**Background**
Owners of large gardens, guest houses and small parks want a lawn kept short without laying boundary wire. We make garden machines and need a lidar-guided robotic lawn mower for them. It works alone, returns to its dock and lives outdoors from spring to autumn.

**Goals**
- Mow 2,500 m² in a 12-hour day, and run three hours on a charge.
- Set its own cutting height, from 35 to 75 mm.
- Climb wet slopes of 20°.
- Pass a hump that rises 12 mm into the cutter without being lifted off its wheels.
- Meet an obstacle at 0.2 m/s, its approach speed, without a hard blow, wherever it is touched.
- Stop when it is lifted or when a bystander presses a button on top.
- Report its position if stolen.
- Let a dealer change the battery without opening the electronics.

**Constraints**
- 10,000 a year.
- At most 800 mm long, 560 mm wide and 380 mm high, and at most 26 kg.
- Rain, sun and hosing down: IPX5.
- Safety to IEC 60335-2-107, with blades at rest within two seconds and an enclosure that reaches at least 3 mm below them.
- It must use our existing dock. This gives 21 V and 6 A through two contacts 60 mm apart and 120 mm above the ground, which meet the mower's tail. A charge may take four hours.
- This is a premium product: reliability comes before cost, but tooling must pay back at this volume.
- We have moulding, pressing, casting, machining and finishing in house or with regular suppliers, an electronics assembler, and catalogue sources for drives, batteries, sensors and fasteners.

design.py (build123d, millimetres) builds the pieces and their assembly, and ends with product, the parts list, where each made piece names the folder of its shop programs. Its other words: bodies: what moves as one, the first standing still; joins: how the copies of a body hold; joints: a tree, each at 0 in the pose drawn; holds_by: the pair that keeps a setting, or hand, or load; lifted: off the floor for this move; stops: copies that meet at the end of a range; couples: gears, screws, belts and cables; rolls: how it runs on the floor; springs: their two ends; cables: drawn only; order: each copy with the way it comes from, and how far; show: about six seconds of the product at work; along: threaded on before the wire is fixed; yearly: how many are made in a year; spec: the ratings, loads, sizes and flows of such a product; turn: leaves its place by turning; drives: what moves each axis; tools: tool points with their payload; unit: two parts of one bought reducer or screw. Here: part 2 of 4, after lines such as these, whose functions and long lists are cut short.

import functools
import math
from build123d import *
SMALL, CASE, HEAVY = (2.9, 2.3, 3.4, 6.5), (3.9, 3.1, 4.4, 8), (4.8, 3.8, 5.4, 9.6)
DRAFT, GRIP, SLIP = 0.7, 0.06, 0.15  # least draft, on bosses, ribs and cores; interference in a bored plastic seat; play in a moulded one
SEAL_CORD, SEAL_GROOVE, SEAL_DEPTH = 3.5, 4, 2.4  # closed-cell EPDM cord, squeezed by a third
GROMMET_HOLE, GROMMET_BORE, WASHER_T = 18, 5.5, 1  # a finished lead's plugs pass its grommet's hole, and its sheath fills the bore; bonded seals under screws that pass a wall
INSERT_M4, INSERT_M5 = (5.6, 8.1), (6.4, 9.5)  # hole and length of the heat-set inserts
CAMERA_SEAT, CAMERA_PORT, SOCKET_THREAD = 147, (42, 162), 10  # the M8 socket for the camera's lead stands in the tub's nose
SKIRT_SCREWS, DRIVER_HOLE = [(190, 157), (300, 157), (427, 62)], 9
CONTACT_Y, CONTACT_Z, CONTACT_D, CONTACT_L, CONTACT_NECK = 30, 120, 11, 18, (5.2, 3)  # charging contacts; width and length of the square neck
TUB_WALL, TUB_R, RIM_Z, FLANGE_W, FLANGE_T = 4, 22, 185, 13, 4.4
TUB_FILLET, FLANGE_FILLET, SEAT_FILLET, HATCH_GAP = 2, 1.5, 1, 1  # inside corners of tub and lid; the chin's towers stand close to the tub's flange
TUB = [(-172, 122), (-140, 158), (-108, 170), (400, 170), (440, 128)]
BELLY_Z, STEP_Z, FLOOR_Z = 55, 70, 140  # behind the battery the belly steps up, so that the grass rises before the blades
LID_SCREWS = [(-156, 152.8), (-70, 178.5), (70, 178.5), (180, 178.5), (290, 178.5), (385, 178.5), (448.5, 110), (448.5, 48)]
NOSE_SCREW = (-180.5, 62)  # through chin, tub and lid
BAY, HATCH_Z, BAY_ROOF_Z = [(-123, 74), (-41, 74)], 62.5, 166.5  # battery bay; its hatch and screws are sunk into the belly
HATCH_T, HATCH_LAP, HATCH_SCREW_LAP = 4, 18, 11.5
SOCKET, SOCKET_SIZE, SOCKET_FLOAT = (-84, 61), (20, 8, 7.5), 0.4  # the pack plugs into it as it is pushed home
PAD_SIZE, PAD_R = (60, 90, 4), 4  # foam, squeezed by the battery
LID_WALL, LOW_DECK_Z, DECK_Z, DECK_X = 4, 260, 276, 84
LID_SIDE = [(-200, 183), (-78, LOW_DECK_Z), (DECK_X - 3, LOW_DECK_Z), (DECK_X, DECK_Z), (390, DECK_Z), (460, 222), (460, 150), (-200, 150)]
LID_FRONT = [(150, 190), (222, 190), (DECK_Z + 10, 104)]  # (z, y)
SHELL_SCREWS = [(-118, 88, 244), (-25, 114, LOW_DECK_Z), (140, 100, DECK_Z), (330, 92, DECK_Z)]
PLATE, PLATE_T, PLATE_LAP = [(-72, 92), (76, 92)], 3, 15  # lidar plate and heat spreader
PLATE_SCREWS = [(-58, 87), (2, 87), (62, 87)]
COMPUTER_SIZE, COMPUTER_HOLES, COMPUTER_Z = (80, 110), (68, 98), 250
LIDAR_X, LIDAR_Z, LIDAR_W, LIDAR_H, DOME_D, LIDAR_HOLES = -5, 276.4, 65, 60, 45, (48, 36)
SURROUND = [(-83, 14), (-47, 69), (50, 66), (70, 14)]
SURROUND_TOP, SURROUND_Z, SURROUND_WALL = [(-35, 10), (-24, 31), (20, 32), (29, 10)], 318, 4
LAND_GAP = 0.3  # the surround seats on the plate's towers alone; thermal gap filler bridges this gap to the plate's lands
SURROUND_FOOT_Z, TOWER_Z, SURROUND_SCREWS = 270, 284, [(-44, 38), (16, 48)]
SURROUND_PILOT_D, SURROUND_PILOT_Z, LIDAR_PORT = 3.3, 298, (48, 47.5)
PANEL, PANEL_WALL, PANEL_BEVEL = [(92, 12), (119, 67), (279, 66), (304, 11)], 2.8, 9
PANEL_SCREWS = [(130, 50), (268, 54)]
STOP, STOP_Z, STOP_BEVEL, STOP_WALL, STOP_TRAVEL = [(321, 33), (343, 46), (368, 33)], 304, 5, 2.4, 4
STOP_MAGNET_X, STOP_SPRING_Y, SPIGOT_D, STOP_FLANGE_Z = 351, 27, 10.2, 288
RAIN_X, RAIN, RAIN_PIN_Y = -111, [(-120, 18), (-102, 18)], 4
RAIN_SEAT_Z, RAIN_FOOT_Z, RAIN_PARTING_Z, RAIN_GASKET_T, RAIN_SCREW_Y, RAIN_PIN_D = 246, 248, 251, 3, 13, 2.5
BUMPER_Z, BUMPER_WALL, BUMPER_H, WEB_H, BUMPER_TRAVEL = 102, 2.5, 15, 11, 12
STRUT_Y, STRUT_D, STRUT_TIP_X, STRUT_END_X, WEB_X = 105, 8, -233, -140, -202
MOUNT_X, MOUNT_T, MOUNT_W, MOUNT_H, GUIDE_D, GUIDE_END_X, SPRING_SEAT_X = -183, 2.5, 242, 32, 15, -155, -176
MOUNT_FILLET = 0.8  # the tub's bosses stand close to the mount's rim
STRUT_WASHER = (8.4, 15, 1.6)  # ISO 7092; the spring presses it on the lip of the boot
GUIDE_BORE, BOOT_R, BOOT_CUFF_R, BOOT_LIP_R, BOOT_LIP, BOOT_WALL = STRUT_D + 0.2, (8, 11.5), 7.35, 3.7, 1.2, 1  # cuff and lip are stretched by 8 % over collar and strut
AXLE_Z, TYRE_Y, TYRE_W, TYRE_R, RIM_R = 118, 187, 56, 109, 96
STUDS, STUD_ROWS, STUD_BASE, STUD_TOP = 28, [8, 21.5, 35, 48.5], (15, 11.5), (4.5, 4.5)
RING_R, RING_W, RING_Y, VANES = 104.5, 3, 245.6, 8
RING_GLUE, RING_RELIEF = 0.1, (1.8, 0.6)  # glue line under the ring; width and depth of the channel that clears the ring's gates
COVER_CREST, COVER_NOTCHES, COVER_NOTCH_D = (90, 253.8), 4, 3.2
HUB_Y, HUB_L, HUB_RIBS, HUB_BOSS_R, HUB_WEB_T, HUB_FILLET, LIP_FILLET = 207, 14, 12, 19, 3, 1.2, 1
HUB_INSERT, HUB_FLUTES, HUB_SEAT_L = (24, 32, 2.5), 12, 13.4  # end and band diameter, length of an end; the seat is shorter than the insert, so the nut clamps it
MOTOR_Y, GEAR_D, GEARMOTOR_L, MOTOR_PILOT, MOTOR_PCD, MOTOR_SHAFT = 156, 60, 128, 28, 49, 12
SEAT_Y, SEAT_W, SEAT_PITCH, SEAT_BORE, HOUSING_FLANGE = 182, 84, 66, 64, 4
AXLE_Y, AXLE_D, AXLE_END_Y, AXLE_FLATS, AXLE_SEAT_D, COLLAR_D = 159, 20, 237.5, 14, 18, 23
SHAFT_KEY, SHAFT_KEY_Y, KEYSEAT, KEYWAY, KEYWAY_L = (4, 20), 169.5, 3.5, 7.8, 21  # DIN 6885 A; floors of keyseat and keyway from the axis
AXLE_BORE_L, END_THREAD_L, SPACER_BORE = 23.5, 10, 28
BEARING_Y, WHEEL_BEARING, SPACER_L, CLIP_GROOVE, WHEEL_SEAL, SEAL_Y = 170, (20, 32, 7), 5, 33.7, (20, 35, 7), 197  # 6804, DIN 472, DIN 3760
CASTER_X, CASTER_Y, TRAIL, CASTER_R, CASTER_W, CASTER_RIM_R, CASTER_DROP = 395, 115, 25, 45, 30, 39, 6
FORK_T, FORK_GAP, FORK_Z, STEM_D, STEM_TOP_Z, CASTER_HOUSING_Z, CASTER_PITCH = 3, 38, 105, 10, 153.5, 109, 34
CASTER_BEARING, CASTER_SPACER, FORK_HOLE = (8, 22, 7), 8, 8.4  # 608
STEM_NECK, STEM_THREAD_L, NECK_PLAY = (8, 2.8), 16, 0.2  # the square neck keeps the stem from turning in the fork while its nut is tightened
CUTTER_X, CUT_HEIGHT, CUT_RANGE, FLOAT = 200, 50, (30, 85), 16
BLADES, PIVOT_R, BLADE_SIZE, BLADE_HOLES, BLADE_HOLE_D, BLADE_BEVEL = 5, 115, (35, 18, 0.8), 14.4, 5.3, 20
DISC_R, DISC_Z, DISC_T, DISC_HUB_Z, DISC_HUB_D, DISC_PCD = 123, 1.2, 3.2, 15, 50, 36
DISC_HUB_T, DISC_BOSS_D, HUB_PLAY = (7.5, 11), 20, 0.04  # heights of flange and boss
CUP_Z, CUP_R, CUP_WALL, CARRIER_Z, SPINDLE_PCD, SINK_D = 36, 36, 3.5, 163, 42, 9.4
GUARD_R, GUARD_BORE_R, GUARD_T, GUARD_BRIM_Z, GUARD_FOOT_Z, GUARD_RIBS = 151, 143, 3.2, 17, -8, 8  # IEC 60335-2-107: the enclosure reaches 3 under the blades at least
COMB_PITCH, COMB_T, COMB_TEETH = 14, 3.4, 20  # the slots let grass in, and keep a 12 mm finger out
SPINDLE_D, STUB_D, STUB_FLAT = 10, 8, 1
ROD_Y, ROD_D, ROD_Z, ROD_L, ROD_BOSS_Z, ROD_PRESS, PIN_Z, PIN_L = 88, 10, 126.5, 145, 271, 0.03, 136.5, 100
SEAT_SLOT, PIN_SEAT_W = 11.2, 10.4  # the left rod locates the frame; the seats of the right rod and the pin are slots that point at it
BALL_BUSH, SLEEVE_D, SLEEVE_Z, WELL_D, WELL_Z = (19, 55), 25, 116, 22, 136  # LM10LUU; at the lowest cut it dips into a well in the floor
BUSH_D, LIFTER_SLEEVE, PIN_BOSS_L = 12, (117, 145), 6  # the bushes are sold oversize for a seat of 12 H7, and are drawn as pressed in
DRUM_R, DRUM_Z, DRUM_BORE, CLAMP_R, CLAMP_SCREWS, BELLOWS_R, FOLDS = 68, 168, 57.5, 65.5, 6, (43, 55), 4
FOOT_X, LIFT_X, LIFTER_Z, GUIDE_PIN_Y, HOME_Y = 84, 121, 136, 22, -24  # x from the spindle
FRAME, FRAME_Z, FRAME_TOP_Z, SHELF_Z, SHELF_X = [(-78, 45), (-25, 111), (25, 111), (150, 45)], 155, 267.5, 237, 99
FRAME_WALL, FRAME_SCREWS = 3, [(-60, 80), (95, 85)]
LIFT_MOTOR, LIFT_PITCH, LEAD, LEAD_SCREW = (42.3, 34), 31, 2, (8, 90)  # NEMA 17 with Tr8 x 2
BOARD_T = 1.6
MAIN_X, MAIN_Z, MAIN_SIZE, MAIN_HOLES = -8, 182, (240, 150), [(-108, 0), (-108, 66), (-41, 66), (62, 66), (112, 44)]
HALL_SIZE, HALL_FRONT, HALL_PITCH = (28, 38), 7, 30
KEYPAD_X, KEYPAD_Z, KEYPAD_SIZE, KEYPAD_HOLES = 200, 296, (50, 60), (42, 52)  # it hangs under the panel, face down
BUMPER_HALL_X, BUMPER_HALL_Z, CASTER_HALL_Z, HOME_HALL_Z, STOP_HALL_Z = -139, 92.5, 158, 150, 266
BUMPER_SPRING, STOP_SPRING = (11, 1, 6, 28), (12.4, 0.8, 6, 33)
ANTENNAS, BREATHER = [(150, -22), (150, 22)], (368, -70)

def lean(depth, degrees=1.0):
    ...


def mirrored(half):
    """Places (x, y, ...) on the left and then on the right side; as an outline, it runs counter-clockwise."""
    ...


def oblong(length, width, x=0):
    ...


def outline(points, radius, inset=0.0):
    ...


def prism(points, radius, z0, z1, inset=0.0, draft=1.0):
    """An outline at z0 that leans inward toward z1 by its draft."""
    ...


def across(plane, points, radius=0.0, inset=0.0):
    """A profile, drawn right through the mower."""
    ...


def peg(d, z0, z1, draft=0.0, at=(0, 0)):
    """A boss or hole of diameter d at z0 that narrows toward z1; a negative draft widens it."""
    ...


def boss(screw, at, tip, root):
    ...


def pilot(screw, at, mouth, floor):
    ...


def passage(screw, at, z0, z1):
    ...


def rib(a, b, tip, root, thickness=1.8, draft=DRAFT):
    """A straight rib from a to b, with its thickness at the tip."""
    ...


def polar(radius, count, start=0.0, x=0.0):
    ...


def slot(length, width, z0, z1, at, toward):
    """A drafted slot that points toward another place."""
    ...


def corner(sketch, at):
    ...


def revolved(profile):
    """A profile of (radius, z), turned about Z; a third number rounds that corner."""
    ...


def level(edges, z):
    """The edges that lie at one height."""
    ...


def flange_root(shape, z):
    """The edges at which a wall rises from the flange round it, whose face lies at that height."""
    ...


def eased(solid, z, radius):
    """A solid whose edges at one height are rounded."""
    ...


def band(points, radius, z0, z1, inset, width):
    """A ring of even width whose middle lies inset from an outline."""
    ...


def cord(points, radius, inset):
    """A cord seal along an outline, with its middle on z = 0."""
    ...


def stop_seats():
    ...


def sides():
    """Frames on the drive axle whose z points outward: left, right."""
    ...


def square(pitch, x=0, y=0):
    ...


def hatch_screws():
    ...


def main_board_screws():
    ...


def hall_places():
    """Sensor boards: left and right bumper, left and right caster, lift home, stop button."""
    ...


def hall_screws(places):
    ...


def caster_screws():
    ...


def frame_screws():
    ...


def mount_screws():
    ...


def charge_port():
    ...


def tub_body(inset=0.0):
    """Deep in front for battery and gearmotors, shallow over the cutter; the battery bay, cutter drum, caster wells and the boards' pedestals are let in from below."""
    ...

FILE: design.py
def tub_ports():
    """Holes through the walls: left and right gearmotor, three struts and the camera's socket."""
    motors = [side * peg(SEAT_BORE + 0.3, SEAT_Y + 1, MOTOR_Y, DRAFT) for side in sides()]
    struts = [Plane.YZ * peg(GUIDE_D + 0.8, MOUNT_X, TUB[0][0] + 12, DRAFT, (y, BUMPER_Z)) for y in (-STRUT_Y, 0, STRUT_Y)]
    return motors + struts + [Plane.YZ * peg(SOCKET_THREAD + 0.2, MOUNT_X, TUB[0][0] + 12, at=CAMERA_PORT)]


def motor_seat():
    """A ribbed square frame on the tub's side, with a sleeve and four bosses."""
    root = TUB[2][1] - 3
    with BuildPart() as seat:
        add(prism(oblong(SEAT_W, SEAT_W), 9, SEAT_Y, root, draft=-DRAFT))
        add(prism(oblong(SEAT_W, SEAT_W), 9, SEAT_Y, root, 2.4, DRAFT), mode=Mode.SUBTRACT)
        add(peg(SEAT_BORE + 7.4, SEAT_Y, root, -DRAFT))
        add([boss(HEAVY, p, SEAT_Y, root) for p in square(SEAT_PITCH)])
        add([rib(a, b, SEAT_Y - 1, root, 2.2) for a, b in zip(polar(33, 8), square_reach())])
    return seat.part


def square_reach():
    reach = SEAT_W / 2 - 1
    return [(x * k, y * k) for (x, y), k in zip(polar(1, 8), [reach, 1.414 * reach - 4] * 4)]


def tub_posts():
    """Bosses that stand in the tub: screw, place, top, and the floor of the hole."""
    floor = FLOOR_Z + TUB_WALL - 1
    posts = [(SMALL, p, MAIN_Z, BAY_ROOF_Z + 3) for p in main_board_screws()]
    posts += [(SMALL, p[:2], p[2], floor if p[2] > FLOOR_Z else p[2] - 8) for p in hall_screws(hall_places()[:5])]
    return posts + [(CASE, p, FRAME_Z, floor) for p in frame_screws()]


def tub_sockets():
    """Blind bosses for screws that come from below: place and the face that they enter."""
    return [(p, HATCH_Z) for p in hatch_screws()] + [(p, FLOOR_Z) for p in caster_screws() + mirrored(SKIRT_SCREWS)]


def rod_seats():
    """Place, floor and mouth; the guide pin's seat is the lifter's lower stop."""
    return [(p, ROD_Z, WELL_Z) for p in mirrored([(CUTTER_X, ROD_Y)])] + [((CUTTER_X + LIFT_X, GUIDE_PIN_Y), PIN_Z, CUT_RANGE[0] + LIFTER_SLEEVE[0] - 1)]


def make_tub():
    floor = FLOOR_Z + TUB_WALL
    ribs = [((x, -172), (x, -110)) for x in (110, 155, 245, 340)] + [((x, 110), (x, 172)) for x in (110, 155, 245, 340)]
    with BuildPart() as room:
        add(tub_body(TUB_WALL))
        add([boss(screw, p, top, low - 2.5) for screw, p, top, low in tub_posts()], mode=Mode.SUBTRACT)
        add([boss(CASE, p, z + 16, z) for p, z in tub_sockets()], mode=Mode.SUBTRACT)
        add([peg(ROD_D + 8, mouth, FLOOR_Z, -DRAFT, p) for p, _, mouth in rod_seats()[2:]], mode=Mode.SUBTRACT)
        add([rib(a, b, floor + 8, FLOOR_Z, 2) for a, b in ribs + [((x, -112), (x, 112)) for x in (110, 362)]], mode=Mode.SUBTRACT)
        add([rib((-20, y), (55, y), STEP_Z + 12, BELLY_Z, 2) for y in (-125, -50, 50, 125)], mode=Mode.SUBTRACT)
        add([rib((x, s * 76), (x, s * 175), BELLY_Z + 20, BELLY_Z, 2) for x in (-105, -60) for s in (-1, 1)], mode=Mode.SUBTRACT)
    with BuildPart() as tub:
        add(tub_body())
        add(prism(mirrored(TUB), TUB_R, RIM_Z, RIM_Z - FLANGE_T, -FLANGE_W))
        fillet(flange_root(tub, RIM_Z - FLANGE_T), FLANGE_FILLET)
        add([side * motor_seat() for side in sides()])
        fillet(Wire.combine(tub.edges(Select.NEW)).sort_by(SortBy.LENGTH)[-2:].edges(), SEAT_FILLET)  # round the frames' roots
        add([Plane.YZ * peg(24, MOUNT_X + MOUNT_T, TUB[0][0] + 3, -DRAFT, (y, BUMPER_Z)) for y in (-STRUT_Y, 0, STRUT_Y)])
        fillet(tub.edges(Select.NEW), SEAT_FILLET)
        add([Plane.YZ * boss(CASE, p, MOUNT_X + MOUNT_T, TUB[0][0] + 3) for p in mount_screws()])
        add([boss(CASE, p, DRUM_Z - 15, DRUM_Z - 1) for p in polar(CLAMP_R, CLAMP_SCREWS, 0, CUTTER_X)])
        add([peg(ROD_D + 6.6, low - 3, FLOOR_Z + 1, -DRAFT, p) for p, low, _ in rod_seats()])
        add([peg(WELL_D + 6.6, WELL_Z - 3.4, FLOOR_Z + 1, -DRAFT, p) for p, _, _ in rod_seats()[:2]])
        add(room.part, mode=Mode.SUBTRACT)
        add(band(mirrored(TUB), TUB_R, RIM_Z - SEAL_DEPTH, RIM_Z + 1, -0.5, SEAL_GROOVE), mode=Mode.SUBTRACT)
        add(tub_ports(), mode=Mode.SUBTRACT)
        holes = [pilot(screw, p, top, low) for screw, p, top, low in tub_posts()] + [pilot(CASE, p, z, z + 13.8) for p, z in tub_sockets()]
        holes += [passage(CASE, p, RIM_Z - FLANGE_T - 1, RIM_Z) for p in mirrored(LID_SCREWS + [NOSE_SCREW])]
        holes += [pilot(CASE, p, DRUM_Z, DRUM_Z - 12.5) for p in polar(CLAMP_R, CLAMP_SCREWS, 0, CUTTER_X)]
        holes += [side * pilot(HEAVY, p, SEAT_Y, SEAT_Y - 13) for side in sides() for p in square(SEAT_PITCH)]
        holes += [Plane.YZ * pilot(CASE, p, MOUNT_X + MOUNT_T, MOUNT_X + 13.6) for p in mount_screws()]
        holes += [Plane.YZ * peg(GUIDE_D + 3, MOUNT_X, MOUNT_X + MOUNT_T + 2.6, at=(y, BUMPER_Z)) for y in (-STRUT_Y, 0, STRUT_Y)]  # they squeeze the O-rings by a fifth
        holes += [Plane.YZ * peg(GUIDE_D + 3, MOUNT_X + MOUNT_T + 0.7, MOUNT_X, -20, (y, BUMPER_Z)) for y in (-STRUT_Y, 0, STRUT_Y)]  # lead-ins for the O-rings
        (datum, datum_low, datum_mouth), *slotted = rod_seats()  # the frame sets the distances of rods and pin
        holes += [peg(ROD_D + SLIP, datum_low, datum_mouth + 1, -DRAFT, datum), *(peg(ROD_D + 4, mouth, mouth - 2.2, 45, p) for p, _, mouth in rod_seats())]
        holes += [slot(SEAT_SLOT, width, low, mouth + 1, p, datum) for width, (p, low, mouth) in zip((ROD_D + SLIP, PIN_SEAT_W), slotted)]
        holes += [peg(WELL_D, WELL_Z, floor + 1, -DRAFT, p) for p, _, _ in rod_seats()[:2]]
        holes += [Pos(*SOCKET) * prism(oblong(*SOCKET_SIZE[:2]), 0, BAY_ROOF_Z - 1, BAY_ROOF_Z + 5, -SOCKET_FLOAT)]
        holes += [peg(2 * DRUM_BORE, DRUM_Z - 5, DRUM_Z + 1, -1, (CUTTER_X, 0)), peg(GROMMET_HOLE, FLOOR_Z - 1, floor + 1, -DRAFT, charge_port())]
        add(holes, mode=Mode.SUBTRACT)
    return tub.part


@functools.cache
def lid_body(inset=0.0):
    with BuildPart() as body:
        add(prism(mirrored(TUB), TUB_R, RIM_Z - bool(inset), DECK_Z + 5, inset, 2))
        add(across(Plane.XZ, LID_SIDE[::-1], 0, inset), mode=Mode.INTERSECT)
        add(across(Plane.YZ, [(y, z) for z, y in LID_FRONT] + [(-y, z) for z, y in LID_FRONT[::-1]], 0, inset), mode=Mode.INTERSECT)
        fillet([e for e in body.edges() if e.bounding_box().min.Z > RIM_Z + 1], TUB_FILLET + (LID_WALL - inset) / 2)
        add([peg(20 - 2 * inset, z - inset, 200, -2, (x, y)) for x, y, z in mirrored(SHELL_SCREWS[:1])])
        add(prism(mirrored(RAIN), 7, RAIN_SEAT_Z - inset, 215, inset - 4, -2))
    return body.part


def keypad_screws():
    return oblong(*KEYPAD_HOLES, KEYPAD_X)


def keypad_port():
    return (108, 0)


def make_lid():
    flange_top, under = RIM_Z + LID_WALL, DECK_Z - LID_WALL
    with BuildPart() as room:
        add(lid_body(LID_WALL))
        add([boss(CASE, p, LOW_DECK_Z - 14, LOW_DECK_Z) for p in mirrored(PLATE_SCREWS)], mode=Mode.SUBTRACT)
        add([boss(SMALL, p, STOP_HALL_Z + BOARD_T, DECK_Z) for p in (q[:2] for q in hall_screws(hall_places()[5:]))], mode=Mode.SUBTRACT)
        add([rib((x, -175), (x, 175), under - 4, DECK_Z + 5, 2) for x in (170, 245)], mode=Mode.SUBTRACT)
    with BuildPart() as lid:
        add(lid_body())
        add(prism(mirrored(TUB), TUB_R, RIM_Z, flange_top, -FLANGE_W))
        fillet(flange_root(lid, flange_top), TUB_FILLET)
        add([boss(CASE, p, RIM_Z + 15, RIM_Z + 1) for p in mirrored(LID_SCREWS + [NOSE_SCREW])])
        add([peg(SPIGOT_D, DECK_Z + 5, DECK_Z - 1, -DRAFT, p) for p in stop_seats()])
        add([peg(6.4, RAIN_FOOT_Z, RAIN_SEAT_Z - 1, -DRAFT, p) for p in mirrored([(RAIN_X, RAIN_SCREW_Y)])])  # they set the squeeze of the gasket
        add(room.part, mode=Mode.SUBTRACT)
        add(prism(mirrored(PLATE), 8, LOW_DECK_Z - 6, LOW_DECK_Z + 1, PLATE_LAP, 0), mode=Mode.SUBTRACT)
        add(band(mirrored(PLATE), 16, LOW_DECK_Z - SEAL_DEPTH, LOW_DECK_Z + 1, 11, SEAL_GROOVE), mode=Mode.SUBTRACT)
        add(band(mirrored(PANEL), 6, DECK_Z - SEAL_DEPTH, DECK_Z + 1, 0.7, SEAL_GROOVE), mode=Mode.SUBTRACT)
        holes = [pilot(CASE, p, RIM_Z, RIM_Z + 12.8) for p in mirrored(LID_SCREWS + [NOSE_SCREW])]
        holes += [pilot(CASE, p, LOW_DECK_Z, LOW_DECK_Z - 11.5) for p in mirrored(PLATE_SCREWS)]
        holes += [pilot(SMALL, p[:2], STOP_HALL_Z, DECK_Z - 1.4) for p in hall_screws(hall_places()[5:])]
        holes += [passage(CASE, p, p[2] - 5, p[2] + 1) for p in mirrored(SHELL_SCREWS + [(*q, DECK_Z) for q in PANEL_SCREWS])]
        holes += [passage(SMALL, p, RAIN_SEAT_Z - 5, RAIN_FOOT_Z + 1) for p in mirrored([(RAIN_X, RAIN_SCREW_Y)])]
        holes += [peg(SPIGOT_D - 4, DECK_Z, DECK_Z + 6, -DRAFT, p) for p in stop_seats()]
        holes += [peg(GROMMET_HOLE, under - 1, DECK_Z + 1, -DRAFT, keypad_port()), peg(12, under - 1, DECK_Z + 1, at=BREATHER), prism(oblong(5, 12.6, RAIN_X), 2, RAIN_SEAT_Z - 5, RAIN_SEAT_Z + 1, draft=0)]
        add(holes, mode=Mode.SUBTRACT)
    return lid.part


def make_lid_seal():
    return cord(mirrored(TUB), TUB_R, -0.5)


def make_plate_seal():
    return cord(mirrored(PLATE), 16, 11)


def make_panel_seal():
    return cord(mirrored(PANEL), 6, 0.7)


def make_hatch_seal():
    return cord(mirrored(BAY), 4, -4.5)


def make_hatch():
    """Its top face lies on z = 0; the battery stands on its ribs, inside a rim that enters the bay."""
    (x0, y), (x1, _) = BAY
    with BuildPart() as hatch:
        add(prism(mirrored(BAY), 4, 0, 10, 0.3))
        add(prism(mirrored(BAY), 4, 0, 10, 2.2, -DRAFT), mode=Mode.SUBTRACT)
        add(prism(mirrored(BAY), 0.1, 0, -HATCH_T, -HATCH_LAP, 3))
        add(band(mirrored(BAY), 4, -SEAL_DEPTH, 1, -4.5, SEAL_GROOVE), mode=Mode.SUBTRACT)
        add([rib((x0 + 1, v), (x1 - 1, v), 3, -1, 2) for v in (-60, -20, 20, 60)] + [rib((x, 1 - y), (x, y - 1), 3, -1, 2) for x in (x0 + 16, x1 - 16)])
        add([passage(CASE, p, -5, 1) for p in hatch_screws()], mode=Mode.SUBTRACT)
    return hatch.part


def battery_x():
    return (BAY[0][0] + BAY[1][0]) / 2


def make_battery_pad():
    with BuildPart() as pad:
        with BuildSketch():
            RectangleRounded(*PAD_SIZE[:2], PAD_R)
        extrude(amount=PAD_SIZE[2])
    return pad.part


def lidar_screws():
    return oblong(*LIDAR_HOLES, LIDAR_X)


def computer_screws():
    return oblong(*COMPUTER_HOLES)


def plate_casting():
    """Its underside lies on z = 0. It carries the lidar on four posts, and takes its heat and the computer's through two lands and their gap filler to the surround, which seats on four towers."""
    post = LIDAR_Z - LOW_DECK_Z
    with BuildPart() as casting:
        add(prism(mirrored(PLATE), 8, 0, PLATE_T, draft=3))
        add([peg(8.5, post, 1, -2, p) for p in lidar_screws()])
        add([peg(6.5, COMPUTER_Z + BOARD_T - LOW_DECK_Z, 1, -2, p) for p in computer_screws()])
        add(prism(oblong(24, 20), 3, -2, 1, draft=-4))  # heat pad over the processor
        add([rib((-62, y), (66, y), 14, 1, 1.8, 2) for _, y in mirrored([(0, 73), (0, 79)])])
        add([rib((x, -80), (x, 80), 9, 1, 1.8, 2) for x in (PLATE[0][0] + 4, PLATE[1][0] - 4)])  # they keep the free edges on the seal
        add([rib((x0 + 2, s * (y0 - 1.6)), (x1 - 2, s * (y1 - 1.6)), SURROUND_FOOT_Z - LAND_GAP - LOW_DECK_Z, 1, SURROUND_WALL, 2) for (x0, y0), (x1, y1) in [SURROUND[1:3]] for s in (-1, 1)])
        add(peg(GROMMET_HOLE + 8, TUB_WALL, 1, -8, LIDAR_PORT))
        add([peg(12, TOWER_Z - LOW_DECK_Z, 1, -2.2, p) for p in mirrored(SURROUND_SCREWS)])
        add(plate_holes() + plate_wells(), mode=Mode.SUBTRACT)
    return casting.part


def plate_wells():
    """From below: the hollows of the towers, and the seats of the lidar's sealing washers."""
    return [peg(8.2, TOWER_Z - LOW_DECK_Z - PLATE_T, -1, -2.2, p) for p in mirrored(SURROUND_SCREWS)] + [peg(7.7, WASHER_T, -1, -5, p) for p in lidar_screws()]


def plate_holes():
    holes = [peg(3.4, 0, LIDAR_Z - LOW_DECK_Z, -2.4, p) for p in lidar_screws()] + [peg(CASE[2], 0, PLATE_T, -5, p) for p in mirrored(PLATE_SCREWS)]
    holes += [peg(CASE[2], TOWER_Z - LOW_DECK_Z - PLATE_T, TOWER_Z - LOW_DECK_Z, -5, p) for p in mirrored(SURROUND_SCREWS)]
    return holes + [peg(GROMMET_HOLE, 0, TUB_WALL, -5, LIDAR_PORT)]


def make_lidar_plate():
    with BuildPart() as plate:
        add(plate_casting())
        add([peg(SMALL[1], COMPUTER_Z + BOARD_T - LOW_DECK_Z, 0.6, at=p) for p in computer_screws()], mode=Mode.SUBTRACT)
    return plate.part


def charging_contact_profile():
    neck, r = -CONTACT_NECK[1], CONTACT_D / 2
    return [(0, -CONTACT_L), (2.1, -CONTACT_L), (2.5, 0.4 - CONTACT_L), (2.5, neck), (3.3, neck), (3.3, 0), (r, 0), (r, 1.2), (r - 1.2, 2.2), (0, 2.6)]


def square_necked(profile, width, length):
    """A headed piece with four flats under its shoulder, which lies on z = 0."""
    with BuildPart() as piece:
        add(revolved(profile))
        with BuildSketch():
            Rectangle(3 * width, 3 * width)
            Rectangle(width, width, mode=Mode.SUBTRACT)
        extrude(amount=-length, mode=Mode.SUBTRACT)
    return piece.part


def make_charging_contact():
    return square_necked(charging_contact_profile(), *CONTACT_NECK)


# ---- Bumper guides; their own z points to the tail

def spring_front():
    return WEB_X + BOOT_LIP + STRUT_WASHER[2]


def make_bumper_mount():
    """Its front face lies on z = 0. Each guide has a spring pocket, whose collar meets the spring's washer as the inner stop."""
    collar, depth = spring_front() + BUMPER_TRAVEL - MOUNT_X, TUB[0][0] - MOUNT_X
    guides = [(y, 0) for y in (-STRUT_Y, 0, STRUT_Y)]
    with BuildPart() as mount:
        add(prism(oblong(MOUNT_W, MOUNT_H), 8, depth, 0, draft=3))
        add(eased(prism(oblong(MOUNT_W, MOUNT_H), 8, depth + 1, MOUNT_T, MOUNT_T, 3), MOUNT_T, MOUNT_FILLET), mode=Mode.SUBTRACT)
        add([peg(GUIDE_D, 1, GUIDE_END_X - MOUNT_X, DRAFT, p) for p in guides] + [peg(2 * BOOT_R[0], 1, collar, DRAFT, p) for p in guides])
        add([peg(11.8, SPRING_SEAT_X - MOUNT_X, collar, -DRAFT, p) for p in guides] + [peg(GUIDE_BORE, 0, 40, at=p) for p in guides], mode=Mode.SUBTRACT)
        add([passage(CASE, (y, z - BUMPER_Z), -1, MOUNT_T + 1) for y, z in mount_screws()], mode=Mode.SUBTRACT)
    return mount.part


def strut_profile(groove=True):
    """From the tip: its collar is trapped in the bar, its groove takes the clip, and its end holds the magnet."""
    r, length, collar, clip = STRUT_D / 2, STRUT_END_X - STRUT_TIP_X, WEB_X - BUMPER_WALL - STRUT_TIP_X, GUIDE_END_X - STRUT_TIP_X
    neck = [(r, clip), (3.5, clip), (3.5, clip + 0.95), (r, clip + 0.95)] if groove else []
    return [(0, 0), (r - 0.6, 0), (r, 0.6), (r, collar - 3), (6, collar - 3), (6, collar - 0.1), (r, collar - 0.1), *neck,
            (r, length - 0.4), (r - 0.4, length), (2.55, length), (2.55, length - 3), (0, length - 3)]


def make_strut():
    return revolved(strut_profile())


def folded(inner, outer, z0, z1, folds, wall):
    """The two faces of a bellows, as zigzags from z0 to z1 that start and end at the inner radius."""
    zigzag = [(outer - wall if k % 2 else inner, z0 + (z1 - z0) * k / (2 * folds)) for k in range(2 * folds + 1)]
    return zigzag, [(r + wall, z) for r, z in zigzag]


def boot_faces():
    length = MOUNT_X - WEB_X
    inside, outside = folded(BOOT_R[0], BOOT_R[1], BOOT_LIP + 0.4, length - 3, 2, BOOT_WALL)
    cuff, rim = [(BOOT_CUFF_R, length - 2.4), (BOOT_CUFF_R, length)], BOOT_R[0] + BOOT_WALL
    return [(BOOT_LIP_R, 0), (BOOT_LIP_R, BOOT_LIP), (BOOT_R[0], BOOT_LIP), *inside, *cuff], [(rim, 0), *outside, (rim, length)]


def make_strut_boot():
    inside, outside = boot_faces()
    return revolved(inside + outside[::-1])


def coil(outer, wire, length):
    return revolved([(outer / 2 - wire, 0), (outer / 2, 0), (outer / 2, length), (outer / 2 - wire, length)])


def make_bumper_spring():
    return coil(*BUMPER_SPRING[:2], SPRING_SEAT_X - spring_front())


def make_stop_spring():
    return coil(*STOP_SPRING[:2], STOP_Z - STOP_WALL - DECK_Z)


# ---- Drive wheel and its axle; z points outward

def housing_bores():
    """Bearing seat with its shoulder, circlip groove and seal seat, as (diameter, from, to), from the motor's face."""
    first, seal = BEARING_Y - MOTOR_Y, SEAL_Y - MOTOR_Y
    clip = first + 2 * (WHEEL_BEARING[2] + SPACER_L)
    return [(MOTOR_PILOT, 0, first), (WHEEL_BEARING[1], first, seal), (CLIP_GROOVE, clip, clip + 1.3), (WHEEL_SEAL[1], seal, seal + 7.5)]


def housing_pocket():
    return peg(56.8, 4, SEAT_Y - MOTOR_Y + HOUSING_FLANGE + 1, -1.5)


def housing_casting():
    flange, end = SEAT_Y - MOTOR_Y, housing_bores()[-1][2]
    with BuildPart() as casting:
        add(prism(oblong(SEAT_W, SEAT_W), 9, flange, flange + HOUSING_FLANGE, draft=2))
        add(peg(SEAT_BORE - 0.2, flange + 0.1, 0, 1.2))
        add(housing_pocket(), mode=Mode.SUBTRACT)
        add(peg(41.4, 3, end, 1))
        add(revolved([(32.3, flange - 1), (35, flange - 1), (34.9, flange + 1.5), (32.4, flange + 1.5)]), mode=Mode.SUBTRACT)  # O-ring groove
        add([peg(4.3, 4, -1, -2, p) for p in polar(MOTOR_PCD / 2, 4)] + [peg(5.3, flange - 1, flange + 5, -2, p) for p in square(SEAT_PITCH)], mode=Mode.SUBTRACT)
    return casting.part


def make_axle_housing():
    """. The motor's face lies on z = 0."""
    seal, end = housing_bores()[-1][1:]
    with BuildPart() as housing:
        add(housing_casting())
        add([peg(d, z0, z1) for d, z0, z1 in housing_bores()], mode=Mode.SUBTRACT)
        add([peg(WHEEL_SEAL[1] + 1, end, end - 0.5, 45), peg(WHEEL_BEARING[1] + 0.8, seal, seal - 0.4, 45)], mode=Mode.SUBTRACT)
    return housing.part


def axle_profile(groove=True):
    """From the collar outward: bearing and seal journal, the hub's seat, and the M10 thread with its relief."""
    r, seat = AXLE_D / 2, AXLE_SEAT_D / 2
    collar, hub, end = BEARING_Y - AXLE_Y, HUB_Y - AXLE_Y, AXLE_END_Y - AXLE_Y
    clip, nut = collar + 2 * WHEEL_BEARING[2] + SPACER_L, hub + HUB_SEAT_L
    neck = [(r, clip), (r - 0.5, clip), (r - 0.5, clip + 1.3), (r, clip + 1.3)] if groove else []
    relief = [(3.9, nut), (3.9, nut + 2.5), (5, nut + 2.5)] if groove else [(5, nut)]
    return [(0, 0), (COLLAR_D / 2 - 0.5, 0), (COLLAR_D / 2, 0.5), (COLLAR_D / 2, collar), (r, collar), *neck, (r, hub - 1.5), (r - 0.5, hub), (seat, hub),
            (seat, nut - 0.3), (seat - 0.3, nut), *relief, (5, end - 1), (4, end), (0, end)]


def drill_hole(d, mouth, floor):
    return revolved([(0, mouth), (d / 2, mouth), (d / 2, floor), (0, floor + math.copysign(lean(d / 2, 20), floor - mouth))])


def make_axle():
    hub, end = HUB_Y - AXLE_Y, AXLE_END_Y - AXLE_Y
    with BuildPart() as axle:
        add(revolved(axle_profile()))
        with Locations([(0, s * (AXLE_FLATS / 2 + 5), hub + HUB_SEAT_L / 2) for s in (-1, 1)]):
            Box(AXLE_D, 10, HUB_SEAT_L, mode=Mode.SUBTRACT)
        add([peg(MOTOR_SHAFT, 0, AXLE_BORE_L), peg(MOTOR_SHAFT + 1, 0, 0.5, 45), drill_hole(MOTOR_SHAFT - 0.3, 0, AXLE_BORE_L + 0.8)], mode=Mode.SUBTRACT)
        add([peg(4, end, end - END_THREAD_L), drill_hole(3.3, end, end - END_THREAD_L - 3)], mode=Mode.SUBTRACT)
        Box(KEYWAY, SHAFT_KEY[0], KEYWAY_L, align=(Align.MIN, Align.CENTER, Align.MIN), mode=Mode.SUBTRACT)
    return axle.part


def make_bearing_spacer():
    return make_ring(SPACER_BORE, WHEEL_BEARING[1] - 0.2, SPACER_L)


def rim_line(radius, width, web):
    """A rim's outer face: it is highest at the web, and so keys the tyre."""
    return [(radius - lean(web), 0), (radius, web), (radius - lean(width - web), width)]


def hub_web():
    return HUB_Y + HUB_L - TYRE_Y - 2


def hub_insert_band():
    with BuildSketch() as fluted:
        Circle(HUB_INSERT[1] / 2)
        with PolarLocations(HUB_INSERT[1] / 2, HUB_FLUTES):
            Circle(2.2, mode=Mode.SUBTRACT)
        fillet(fluted.vertices(), 0.6)
    return fluted.sketch


def hub_insert_bore():
    with BuildSketch() as bore:
        Circle(AXLE_SEAT_D / 2 + HUB_PLAY)
        Rectangle(AXLE_D, AXLE_FLATS + 2 * HUB_PLAY, mode=Mode.INTERSECT)
    return bore.sketch


def hub_insert_body():
    d, _, end = HUB_INSERT
    with BuildPart() as body:
        add(peg(d, 0, HUB_L))
        extrude(Pos(Z=end) * hub_insert_band(), HUB_L - 2 * end)
    return body.part


def make_hub_insert():
    """. Its flats take the torque from the axle, and its fluted band passes it to the hub."""
    with BuildPart() as insert:
        add(hub_insert_body())
        extrude(hub_insert_bore(), HUB_L, mode=Mode.SUBTRACT)
    return insert.part


def make_wheel_hub():
    """. The tyre's inner face lies on z = 0. The insert stands 0.5 proud at both ends, so no plastic lies under the nut."""
    web, low, r = hub_web(), HUB_Y - TYRE_Y, HUB_BOSS_R
    outside, inner, outer = rim_line(RIM_R, TYRE_W, web), web - HUB_WEB_T / 2, web + HUB_WEB_T / 2
    with BuildPart() as spoke:
        add(rib((r - 1, 0), (RIM_R - 2, 0), 9, web, 2))
        add(peg(52, low + 1, 0, -1), mode=Mode.SUBTRACT)  # room for the axle's housing
    with BuildPart() as hub:
        add(revolved([*outside, (RIM_R - 3.6, TYRE_W), (RIM_R - 4, outer), (0, outer), (0, low + 0.5), (r - 0.2, low + 0.5), (r, inner), (RIM_R - 3.6, inner), (RIM_R - 3.2, 0)]))
        add(revolved([(60, web), (60.2, 12), (62.2, 12), (62.4, web)]))
        add([Rot(Z=360 * (k + 0.5) / HUB_RIBS) * piece for k in range(HUB_RIBS) for piece in (spoke.part, rib((24, 0), (RIM_R - 2, 0), web + 11, web, 2))])
        fillet(level(hub.edges(), inner) + level(hub.edges(), outer), HUB_FILLET)
        add(Pos(Z=low) * hub_insert_body(), mode=Mode.SUBTRACT)
    return hub.part

def make_tyre():
    with BuildPart() as stud:
        with BuildSketch(Plane.YZ.offset(TYRE_R - 1)):
            Rectangle(*STUD_BASE)
        with BuildSketch(Plane.YZ.offset(AXLE_Z - 0.04)):
            Rectangle(*STUD_TOP)
        loft()
    with BuildPart() as tyre:
        add(revolved([*rim_line(RIM_R, TYRE_W, hub_web())[::-1], (TYRE_R - 1, 0), (TYRE_R, 1), (TYRE_R, TYRE_W - 1), (TYRE_R - 1, TYRE_W)]))
        add([Location((0, 0, z), (0, 0, 90 + 360 * (k + row / 2) / STUDS)) * stud.part for row, z in enumerate(STUD_ROWS) for k in range(STUDS)])
    return tyre.part


def cover_dish():
    """Rim, middle and eye of the dish, as (radius, z) from the tyre's outer face."""
    return [(COVER_CREST[0] - 2.5, COVER_CREST[1] - 1.6 - TYRE_Y - TYRE_W), (55, 0), (17, -5.5)]


def make_wheel_cover():
    """The tyre's outer face lies on z = 0."""
    base = TYRE_Y + TYRE_W
    seat, crest, end, dish = RING_Y - RING_GLUE - base, COVER_CREST[1] - base, AXLE_END_Y - base, cover_dish()
    under, lip = [(r, z - 2.5) for r, z in dish[::-1]], [(RIM_R - 6.4, crest - 3.6), (RIM_R - 3.9, crest - 4.4)]
    inner, outer, (relief_w, relief_depth) = RING_R - RING_W / 2 - RING_GLUE, RING_R + RING_W / 2 + RING_GLUE, RING_RELIEF
    with BuildPart() as vane:
        for radius, turn, width, height, z in ((12, 0, 3, 4.6, -6.8), (34, 3, 9, 4.2, -4.8), (58, 8, 9, 3.4, -0.8), (82, 14, 1.6, 1.2, 6.2)):
            with BuildSketch(Plane.YZ.offset(radius)):
                with Locations((lean(radius, turn), z)):
                    Polygon((-0.25 * width, 0), (0.75 * width, 0), (0.3, height), (-0.3, height), align=None)
        loft()
    with BuildPart() as cover:
        with BuildSketch(Plane.XZ) as cut:
            with BuildLine():
                Polyline(dish[2], (8, 3), (4.6, 3), (4.4, end + 2.5), (2.2, end + 2.5), (2.2, end), (6.2, end), (6.6, -0.5), (8, -0.5), (14.5, under[0][1]), under[0])
                ThreePointArc(*under)
                Polyline(under[2], lip[0], (RIM_R - 6.1, -4), (RIM_R - 4.2, -4), lip[1], (RING_R - 3.5, 0.2), (TYRE_R - 0.5, 0.2),
                         (TYRE_R - 0.55, seat + 0.6), (outer, seat + 0.8), (outer, seat), (inner + relief_w, seat), (inner + relief_w, seat - relief_depth), (inner, seat - relief_depth),
                         (inner, seat + 1.4), (COVER_CREST[0], crest), dish[0])
                ThreePointArc(*dish)
            make_face()
            fillet([corner(cut, p) for p in lip], LIP_FILLET)  # the root of the lip that enters the rim
        revolve(axis=Axis.Z)
        add([Rot(Z=360 * k / VANES) * vane.part for k in range(VANES)])
        add([peg(COVER_NOTCH_D, 0, seat + 1, -2, p) for p in polar(TYRE_R - 0.5, COVER_NOTCHES, 20)], mode=Mode.SUBTRACT)
    return cover.part


def make_wheel_ring():
    a, b = RING_R - RING_W / 2, RING_R + RING_W / 2
    return revolved([(a, 0), (b, 0), (b - 0.1, 1.2), (b - 0.7, 1.9), (a + 0.7, 1.9), (a + 0.1, 1.2)])


# ---- Casters

def make_caster_housing():
    """Its flange's top lies on z = 0, with a pilot that enters the tub's well."""
    low = CASTER_HOUSING_Z - FLOOR_Z
    with BuildPart() as housing:
        add(prism(oblong(CASTER_PITCH + 12, CASTER_PITCH + 12), 7, 0, -4))
        add([peg(19, low, -1, -DRAFT), *(rib((0, 0), p, low + 14, -1, 2.4) for p in polar(20, 4))])
        add(peg(19.2, -1, 2, 2))
        add([peg(BUSH_D, low, 3), *(passage(CASE, p, -5, 1) for p in square(CASTER_PITCH))], mode=Mode.SUBTRACT)
    return housing.part


def stem_clip_z():
    return FLOOR_Z + 3 + CASTER_DROP


def stem_profile(groove=True):
    """The fork's top lies on z = 0: M8 thread and neck below; thrust collar, shank, clip groove and magnet pocket above."""
    r, collar, clip, top = STEM_D / 2 - 0.03, CASTER_HOUSING_Z - 1 - FORK_Z, stem_clip_z() - FORK_Z, STEM_TOP_Z - FORK_Z
    neck = [(r, clip), (4, clip), (4, clip + 1.05), (r, clip + 1.05)] if groove else []
    tip, root = -STEM_THREAD_L, -STEM_NECK[1]
    return [(0, tip), (3.3, tip), (4, tip + 0.7), (4, root), (r, root), (r, 0), (8, 0), (8, collar), (r, collar), *neck, (r, top - 0.6), (r - 0.6, top), (2.55, top), (2.55, top - 3), (0, top - 3)]


def make_caster_stem():
    return square_necked(stem_profile(), *STEM_NECK)


def fork_leg():
    """Corners (x, z, radius) of a leg, from the end of its bend down round the axle; the fork's top lies on z = 0."""
    axle, start = CASTER_R - FORK_Z, -2 * FORK_T
    return [(-18, start, 0), (-18, start - 8, 6), (TRAIL - 9, axle - 12, 8), (TRAIL + 12, axle - 12, 8), (TRAIL + 12, axle + 12, 6), (18, start - 8, 6), (18, start, 0)]


def make_caster_fork():
    half, legs = FORK_GAP / 2, fork_leg()
    with BuildPart() as fork:
        with BuildSketch(Plane.YZ):
            with Locations((0, -10)):
                RectangleRounded(FORK_GAP + 2 * FORK_T, 20, 2 * FORK_T)
                RectangleRounded(FORK_GAP, 20 - 2 * FORK_T, FORK_T, mode=Mode.SUBTRACT)
            with Locations((0, legs[0][1])):
                Rectangle(2 * FORK_GAP, 20, align=(Align.CENTER, Align.MAX), mode=Mode.SUBTRACT)
        extrude(amount=legs[-1][0], both=True)
        with BuildSketch(Plane.XZ.offset(half), Plane.XZ.offset(-half - FORK_T)) as leg:
            Polygon(*[p[:2] for p in legs], align=None)
            for x, z, radius in legs[1:-1]:
                fillet(leg.vertices().sort_by_distance((x, z, 0))[0], radius)
            with Locations((TRAIL, CASTER_R - FORK_Z)):
                Circle(FORK_HOLE / 2, mode=Mode.SUBTRACT)
        extrude(amount=FORK_T, dir=(0, -1, 0))
        add(prism(square(STEM_NECK[0] + NECK_PLAY), 1.5, -5, 1, draft=0), mode=Mode.SUBTRACT)
    return fork.part


def make_caster_hub():
    """The bearings are pressed into bored seats, against a shoulder between them."""
    half, seat, gap = CASTER_W / 2, (CASTER_BEARING[1] - GRIP) / 2, CASTER_SPACER / 2
    side = [(CASTER_RIM_R - lean(half), half), (CASTER_RIM_R - 2.7, half), (CASTER_RIM_R - 3, 1.6, 1.5), (seat + 3.2, 1.6, 1.5), (seat + 3, gap + 8),
            (seat + 0.8, gap + 8), (seat, gap + 7.2), (seat, gap), (seat - 1.1, gap)]
    with BuildPart() as hub:
        add(revolved([(CASTER_RIM_R, 0), *side, (seat - 1.2, 0), *((r, -z, *radius) for r, z, *radius in side[::-1])]))
        add([rib(a, b, s * 10, 0, 1.8) for a, b in zip(polar(seat + 2, 6), polar(CASTER_RIM_R - 2, 6)) for s in (-1, 1)])
    return hub.part


def make_caster_tyre():
    half, edge = CASTER_W / 2, CASTER_RIM_R - lean(CASTER_W / 2)
    with BuildPart() as tyre:
        with BuildSketch(Plane.XZ):
            with BuildLine():
                Polyline((CASTER_R - 3.5, half), (edge, half), (CASTER_RIM_R, 0), (edge, -half), (CASTER_R - 3.5, -half))
                ThreePointArc((CASTER_R - 3.5, -half), (CASTER_R, 0), (CASTER_R - 3.5, half))
            make_face()
        revolve(axis=Axis.Z)
    return tyre.part


# ---- Cutter; moving pieces have the blades' underside on z = 0

def carrier_cup(inset=0.0):
    """The motor's cup, and the pocket whose floor is the foot that rests on the lifter."""
    top = CARRIER_Z + bool(inset)
    return [peg(2 * (CUP_R - inset), CUP_Z + inset * 8 / 7, top, -1), peg(18 - 1.6 * inset, LIFTER_Z + inset * 8 / 7, top, -2.3, (FOOT_X, 0))]


def carrier_notch():
    """The way out for the motor's lead."""
    return prism(oblong(20, 14, -40), 0, CARRIER_Z - 11, CARRIER_Z + 1, draft=-3)


def spindle_holes():
    """The motor's six face holes: two hold it in the carrier, and four more take the guard's screws."""
    holes = polar(SPINDLE_PCD / 2, 6, 30)
    return holes[1::3], holes[0::3] + holes[2::3]


def carrier_holes():
    """Cored for the motor's pilot, the guard's screws and the float screw."""
    holes = [peg(d, CUP_Z, CUP_Z + 5, -3, p) for d, p in [(25.1, (0, 0)), *((4.4, p) for p in spindle_holes()[1])]]
    return holes + [peg(6.8, LIFTER_Z, LIFTER_Z + 5, -3, (FOOT_X, 0))]


def carrier_casting():
    plan, under = mirrored([(-43, 20), (-14, ROD_Y + 14.5), (14, ROD_Y + 14.5), (FOOT_X + 11, 11)]), CARRIER_Z - CUP_WALL
    rods = mirrored([(0, ROD_Y)])
    with BuildPart() as casting:
        add(prism(plan, 8, CARRIER_Z, under, draft=3))
        add(carrier_cup() + [peg(SLEEVE_D, SLEEVE_Z, under + 1, -1, p) for p in rods])
        add([rib((0, 0), p, CARRIER_Z - 11, under + 1, 2.4, 2) for p in rods + [(FOOT_X, 0)]])
        add(carrier_cup(CUP_WALL), mode=Mode.SUBTRACT)
        add(revolved([(27, CUP_Z - 1), (40, CUP_Z - 1), (40, CUP_Z + 1.2), (27, CUP_Z + 1.2)]), mode=Mode.SUBTRACT)  # seat of the bellows
        add([carrier_notch(), *carrier_holes()], mode=Mode.SUBTRACT)
    return casting.part


def make_carrier():
    with BuildPart() as carrier:
        add(carrier_casting())
        add([hole for p in mirrored([(0, ROD_Y)]) for hole in (peg(BALL_BUSH[0], SLEEVE_Z, CARRIER_Z, at=p), peg(BALL_BUSH[0] + 1, CARRIER_Z, CARRIER_Z - 0.6, 45, p))], mode=Mode.SUBTRACT)
        add([hole for p in spindle_holes()[0] for hole in (peg(4.5, CUP_Z, motor_face_z(), at=p), peg(SINK_D, CUP_Z, CUP_Z + 2.6, 45, p))], mode=Mode.SUBTRACT)
    return carrier.part


def bellows_faces():
    """In the mower's heights: a flange under the cup, four folds, and a flange on the drum."""
    low = CUT_HEIGHT + CUP_Z
    inside, outside = folded(*BELLOWS_R, low + 4, DRUM_Z - 3, FOLDS, 1.8)
    return ([(28, low + 1.5), (BELLOWS_R[0], low + 1.5), *inside, (BELLOWS_R[0], DRUM_Z + 1.5), (DRUM_BORE + 4, DRUM_Z + 1.5)],
            [(28, low), (BELLOWS_R[0] + 1.8, low), *outside, (BELLOWS_R[0] + 1.8, DRUM_Z), (DRUM_BORE + 4, DRUM_Z)])


def make_bellows():
    inside, outside = bellows_faces()
    return revolved([(r, z - CUT_HEIGHT - CUP_Z) for r, z in inside + outside[::-1]])


def make_clamp_ring():
    with BuildPart() as ring:
        add(revolved([(DRUM_BORE + 4.8, 0), (DRUM_R + 3, 0), (DRUM_R + 2.9, 4), (50.1, 4), (50, 1.2), (DRUM_BORE + 4.8, 1.2)]))
        add([passage(CASE, p, 0, 4) for p in polar(CLAMP_R, CLAMP_SCREWS)], mode=Mode.SUBTRACT)
    return ring.part


def guard_line():
    return [(48, CUP_Z), (64, GUARD_BRIM_Z + 2.5), (GUARD_BORE_R - 4, GUARD_BRIM_Z), (GUARD_R, GUARD_BRIM_Z)]


def make_guard():
    """The fixed bell round the blades: closed at the sides, with a comb in front and behind. The teeth end in runners, which lift the cutter over a hump.
    Its eye holds the spindle's seal."""
    top, root, foot, bore, radius = guard_line(), GUARD_BRIM_Z - GUARD_T, GUARD_FOOT_Z, GUARD_BORE_R, GUARD_T / 2
    under = [(r - shift, z - GUARD_T) for (r, z), shift in zip(top, (1.3, 1.3, 0, 0))][::-1]
    bell = [(*top[0], radius + GUARD_T), (*top[1], radius), *top[2:]], [under[1], (*under[2], radius + GUARD_T), (*under[3], radius)]
    comb = [(GUARD_R - 0.4, root), (GUARD_R - 0.8, foot + 6), (bore + 1.6, foot), (bore + 0.4, foot), (bore, root, radius)]
    slots, side = [COMB_PITCH * (k + 1 - COMB_TEETH / 2) for k in range(COMB_TEETH - 1)], COMB_PITCH * (COMB_TEETH - 1) / 2 + COMB_T / 2
    with BuildPart() as gap:
        add(prism(oblong(2 * GUARD_R + 10, COMB_PITCH - COMB_T), 0, foot - 1, root, draft=DRAFT))
        fillet(level(gap.edges(), root).sort_by(SortBy.LENGTH)[-2:], radius)
    with BuildPart() as flanks:  # beside the comb, the ring thins to a wall
        add(revolved([(bore + 3.6, root, radius), (bore + 3.2, foot - 1), (GUARD_R + 5, foot - 1), (GUARD_R + 5, root)]))
        add(prism(oblong(2 * GUARD_R + 20, 2 * side), 0, foot - 2, root + 1, draft=-DRAFT), mode=Mode.SUBTRACT)
    with BuildPart() as ribs:
        add([rib(a, b, CUP_Z, GUARD_BRIM_Z - 1, 1.8) for a, b in zip(polar(50, GUARD_RIBS, 22.5), polar(GUARD_R, GUARD_RIBS, 22.5))])
        add(revolved([(r - 1, z - 1) for r, z in top] + [(GUARD_R - 3, GUARD_BRIM_Z + 2), (52, CUP_Z - 4.5)]), mode=Mode.INTERSECT)
    with BuildPart() as guard:
        add(revolved([(11, CUP_Z), *bell[0], under[0], *comb, *bell[1], (14.2, CUP_Z - GUARD_T, radius), (14, CUP_Z - 9), (6.5, CUP_Z - 9), (6.5, CUP_Z - 7), (11, CUP_Z - 7)]))
        add([*(Pos(Y=y) * gap.part for y in slots), flanks.part], mode=Mode.SUBTRACT)
        add(ribs.part)
        add([peg(4.4, CUP_Z - 4, CUP_Z, at=p) for p in spindle_holes()[1]], mode=Mode.SUBTRACT)
    return guard.part


def disc_line():
    """The disc's underside, from its eye to its rim."""
    return [(8, DISC_HUB_Z - DISC_T), (DISC_HUB_D / 2 + 6, DISC_HUB_Z - DISC_T), (86, DISC_Z), (DISC_R, DISC_Z)]


def make_blade_disc():
    under, seat = disc_line(), DISC_HUB_D / 2 + 0.1
    top = [(DISC_R - 0.2, DISC_Z + 7), (DISC_R - 2.6, DISC_Z + 7), (DISC_R - 2.8, DISC_Z + DISC_T), (86.3, DISC_Z + DISC_T), (seat + 6.2, DISC_HUB_Z),
           (seat + 2.2, DISC_HUB_Z), (seat + 2, DISC_HUB_Z + 3), (seat + 0.1, DISC_HUB_Z + 3), (seat, DISC_HUB_Z), (8, DISC_HUB_Z)]
    pivots = polar(PIVOT_R, BLADES)
    with BuildPart() as disc:
        add(revolved(under + top))
        add([peg(11.6, DISC_Z + 9.5, DISC_Z + 1, -1, p) for p in pivots])
        add([peg(INSERT_M4[0], DISC_Z, DISC_Z + 10, at=p) for p in pivots] + [peg(5.4, 0, DISC_HUB_Z, at=p) for p in polar(DISC_PCD / 2, 3)], mode=Mode.SUBTRACT)
    return disc.part


def spindle_bore(play=0.0):
    with BuildSketch() as bore:
        Circle(STUB_D / 2 + play)
        with Locations((STUB_D / 2 - STUB_FLAT + play, 0)):
            Rectangle(4, STUB_D, align=(Align.MIN, Align.CENTER), mode=Mode.SUBTRACT)
    return bore.sketch


def make_disc_hub():
    """Its underside lies on z = 0."""
    with BuildPart() as hub:
        add([peg(DISC_HUB_D, 0, DISC_HUB_T[0]), peg(DISC_BOSS_D, 0, DISC_HUB_T[1])])
        extrude(spindle_bore(HUB_PLAY), DISC_HUB_T[1], mode=Mode.SUBTRACT)
        add([peg(5, 0, DISC_HUB_T[0], at=p) for p in polar(DISC_PCD / 2, 3)], mode=Mode.SUBTRACT)
    return hub.part


def make_blade():
    """It swings about the origin; both long edges are bevelled, and it has a second hole to be turned round."""
    length, width, t = BLADE_SIZE
    land = t / math.tan(math.radians(BLADE_BEVEL))
    with BuildPart() as blade:
        with BuildSketch(Plane.YZ.offset(BLADE_HOLES / 2)):
            Polygon((-width / 2, 0), (width / 2, 0), (width / 2 - land, t), (land - width / 2, t), align=None)
        extrude(amount=length / 2, both=True)
        add([peg(BLADE_HOLE_D, 0, t, at=(x, 0)) for x in (0, BLADE_HOLES)], mode=Mode.SUBTRACT)
    return blade.part


def nut_screws():
    return polar(8, 4, 45, LIFT_X)


def lifter_bores():
    """For the guide pin's two bushes and for the float screw's insert: diameter, place, bottom and top."""
    return [(BUSH_D, (LIFT_X, GUIDE_PIN_Y), *LIFTER_SLEEVE), (INSERT_M5[0], (FOOT_X, 0), LIFTER_Z - 12, LIFTER_Z)]


def make_lifter():
    """It hangs under the lead screw's nut and slides on the guide pin, and its toe carries the carrier's foot. Plate and ribs spread from the toe past the nut."""
    under, (bottom, top) = LIFTER_Z - 4, LIFTER_SLEEVE
    guide, home, toe = (LIFT_X, GUIDE_PIN_Y), (LIFT_X, HOME_Y), (FOOT_X, 0)
    with BuildPart() as lifter:
        add(prism([(FOOT_X - 9, -9), (LIFT_X - 8, HOME_Y - 7), (LIFT_X + 8, HOME_Y - 7), (LIFT_X + 11, 0), (LIFT_X + 10, GUIDE_PIN_Y + 10),
                   (LIFT_X - 10, GUIDE_PIN_Y + 10), (FOOT_X - 9, 9)], 3, LIFTER_Z, under))
        add([peg(d, low, under + 1, -DRAFT, p) for d, low, p in ((13, under - 8, toe), (BUSH_D + 6, bottom, guide), (9, under - 6, home))])
        add(peg(BUSH_D + 6, top, under + 1, -DRAFT, guide))
        add([rib(toe, end, under - 4, under + 1, 2.4) for end in (guide, home)])
        holes = [peg(10.5, under, LIFTER_Z, 1, (LIFT_X, 0)), *(peg(d, z0, z1, at=p) for d, p, z0, z1 in lifter_bores())]
        add(holes + [peg(5 + SLIP, under - 6, under - 3, at=home), peg(4, under - 6, LIFTER_Z, 1, home), *(peg(3.4, under, LIFTER_Z, 1, p) for p in nut_screws())], mode=Mode.SUBTRACT)
    return lifter.part


def frame_body(inset=0.0):
    step = [(-120, 100), (200, 100), (200, SHELF_Z), (SHELF_X + 0.5, SHELF_Z), (SHELF_X - 0.5, FRAME_TOP_Z), (-120, FRAME_TOP_Z)]
    with BuildPart() as body:
        add(prism(mirrored(FRAME), 14, FRAME_Z - bool(inset), FRAME_TOP_Z + 5, inset))
        add(across(Plane.XZ, step, 0, inset), mode=Mode.INTERSECT)
    return body.part


def frame_window():
    """An arch in the front wall for the loop of the blade motor's lead."""
    return prism(oblong(30, 40, FRAME[0][0]), 0, FRAME_Z - 2, FRAME_TOP_Z - 5, draft=3)


def frame_casting():
    """A hood over the cutter that holds the tops of the rods and carries the lift motor."""
    ears = mirrored(FRAME_SCREWS)
    with BuildPart() as casting:
        add(frame_body())
        add([prism(square(14, *p), 5, FRAME_Z, FRAME_Z + FRAME_WALL, draft=3) for p in ears])
        add([rib(p, (0.85 * p[0], 0.85 * p[1]), FRAME_Z + FRAME_WALL, FRAME_Z, 12, 3) for p in ears])
        add([peg(16, ROD_BOSS_Z, FRAME_TOP_Z - 1, -3, p) for p in mirrored([(0, ROD_Y)])])
        add(frame_body(FRAME_WALL), mode=Mode.SUBTRACT)
        add(peg(16, SHELF_Z - PIN_BOSS_L, SHELF_Z - 1, -6, (LIFT_X, GUIDE_PIN_Y)))  # the lifter's upper stop
        add([frame_window(), *frame_holes()], mode=Mode.SUBTRACT)
    return casting.part


def frame_holes():
    """Cored for its own screws, for the lift motor's pilot and screws, and over the blade motor."""
    holes = [(CASE[2], p, FRAME_Z + FRAME_WALL) for p in mirrored(FRAME_SCREWS)] + [(3.4, p, SHELF_Z) for p in square(LIFT_PITCH, LIFT_X)]
    return [peg(d, top, top - FRAME_WALL - 0.5, -5, p) for d, p, top in holes + [(22.2, (LIFT_X, 0), SHELF_Z), (80, (0, 0), FRAME_TOP_Z)]]


def frame_bores():
    """For the tops of the two rods and of the guide pin: diameter, place, top and length."""
    bore = ROD_D - ROD_PRESS
    return [(bore, p, ROD_BOSS_Z, ROD_BOSS_Z - FRAME_TOP_Z + FRAME_WALL) for p in mirrored([(0, ROD_Y)])] + [(bore, (LIFT_X, GUIDE_PIN_Y), SHELF_Z, PIN_BOSS_L)]


def make_lift_frame():
    with BuildPart() as frame:
        add(frame_casting())
        add([peg(d, top, top - length, at=p) for d, p, top, length in frame_bores()], mode=Mode.SUBTRACT)
    return frame.part


# ---- Boards, bare

def bare_board(corners, holes):
    with BuildPart() as board:
        extrude(outline(corners, 3), BOARD_T)
        add([peg(3.2, 0, BOARD_T, at=p) for p in holes], mode=Mode.SUBTRACT)
    return board.part


def main_board_plan():
    return oblong(*MAIN_SIZE), mirrored(MAIN_HOLES)


def hall_board_plan():
    return oblong(*HALL_SIZE, HALL_SIZE[0] / 2 - HALL_FRONT), mirrored([(0, HALL_PITCH / 2)])


def keypad_board_plan():
    return oblong(*KEYPAD_SIZE), oblong(*KEYPAD_HOLES)


def make_main_board():
    return bare_board(*main_board_plan())


def make_hall_board():
    return bare_board(*hall_board_plan())


def make_bumper_board():
    return bare_board(*hall_board_plan())


def make_keypad_board():
    return bare_board(*keypad_board_plan())



def hexagon(across_flats, z0, z1):
    with BuildPart() as body:
        with BuildSketch(Plane.XY.offset(z0)):
            RegularPolygon(across_flats / 2, 6, major_radius=False)
        extrude(amount=z1 - z0)
    return body.part


def make_tapping_screw(d, length):
    head, high = 0.95 * d, 0.83 * d
    with BuildPart() as screw:
        add(revolved([(0, -length), (0.1 * d, -length), (d / 2, 0.8 * d - length), (d / 2, 0), (head, 0), (head, 0.58 * high), (0.66 * head, high), (0, high)]))
        with Locations((0, 0, high)), PolarLocations(0, 2, angular_range=180):
            Box(d, 0.22 * d, high, mode=Mode.SUBTRACT)
    return screw.part


def make_machine_screw(d, length, button=False):
    """ISO 4762, or ISO 7380 with a button head."""
    r, high = (0.95 * d, 0.55 * d) if button else ({3: 2.75, 4: 3.5, 5: 4.25}[d], d)
    head = [(r, 0.15 * high), (0.9 * r, 0.4 * high), (0.4 * r, high)] if button else [(r, 0.9 * high), (0.9 * r, high)]
    with BuildPart() as screw:
        add(revolved([(0, -length), (0.38 * d, -length), (d / 2, 0.12 * d - length), (d / 2, 0), (r, 0), *head, (0, high)]))
        add(hexagon((0.6 if button else 0.78) * d, 0.45 * high, high), mode=Mode.SUBTRACT)
    return screw.part


def make_shaft_key():
    width, length = SHAFT_KEY
    with BuildPart() as key:
        with BuildSketch():
            SlotOverall(length, width)
        extrude(amount=width)
        chamfer(key.faces().sort_by(Axis.Z)[0].edges() + key.faces().sort_by(Axis.Z)[-1].edges(), 0.2)
    return key.part


def make_caster_bolt():
    with BuildPart() as bolt:
        add([hexagon(13, 0, 5.3), revolved([(0, -55), (3.4, -55), (4, -54.4), (4, 0), (0, 0)])])
    return bolt.part


def make_shoulder_screw(shoulder, length, thread, depth, head, high):
    """The shoulder's end lies on z = 0."""
    with BuildPart() as screw:
        add([peg(thread, 0, -depth), peg(shoulder, 0, length), peg(head, length, length + high)])
        add(hexagon(3, length + high / 2, length + high), mode=Mode.SUBTRACT)
    return screw.part


def make_lock_nut(d, flats, body, high):
    with BuildPart() as nut:
        add([hexagon(flats, 0, body), peg(0.94 * flats, body, high, 20)])
        add(peg(d, 0, high), mode=Mode.SUBTRACT)
    return nut.part


def make_ring(bore, outside, high, low=0.0):
    """Washers, spacers, inserts and the rings of ball bearings."""
    return revolved([(bore / 2, low), (outside / 2, low), (outside / 2, high), (bore / 2, high)])


def make_bearing_rings(bore, outside, width):
    race = bore + 0.32 * (outside - bore)
    return make_ring(bore, race, width), make_ring(race + 0.3, outside, width)


def make_pin(d, length):
    c = min(0.1 * d, 0.8)
    return revolved([(0, 0), (d / 2 - c, 0), (d / 2, c), (d / 2, length - c), (d / 2 - c, length), (0, length)])


def make_magnet(d):
    return revolved([(0, 0), (d / 2 - 0.15, 0), (d / 2, 0.2), (d / 2, 2.8), (d / 2 - 0.15, 3), (0, 3)])
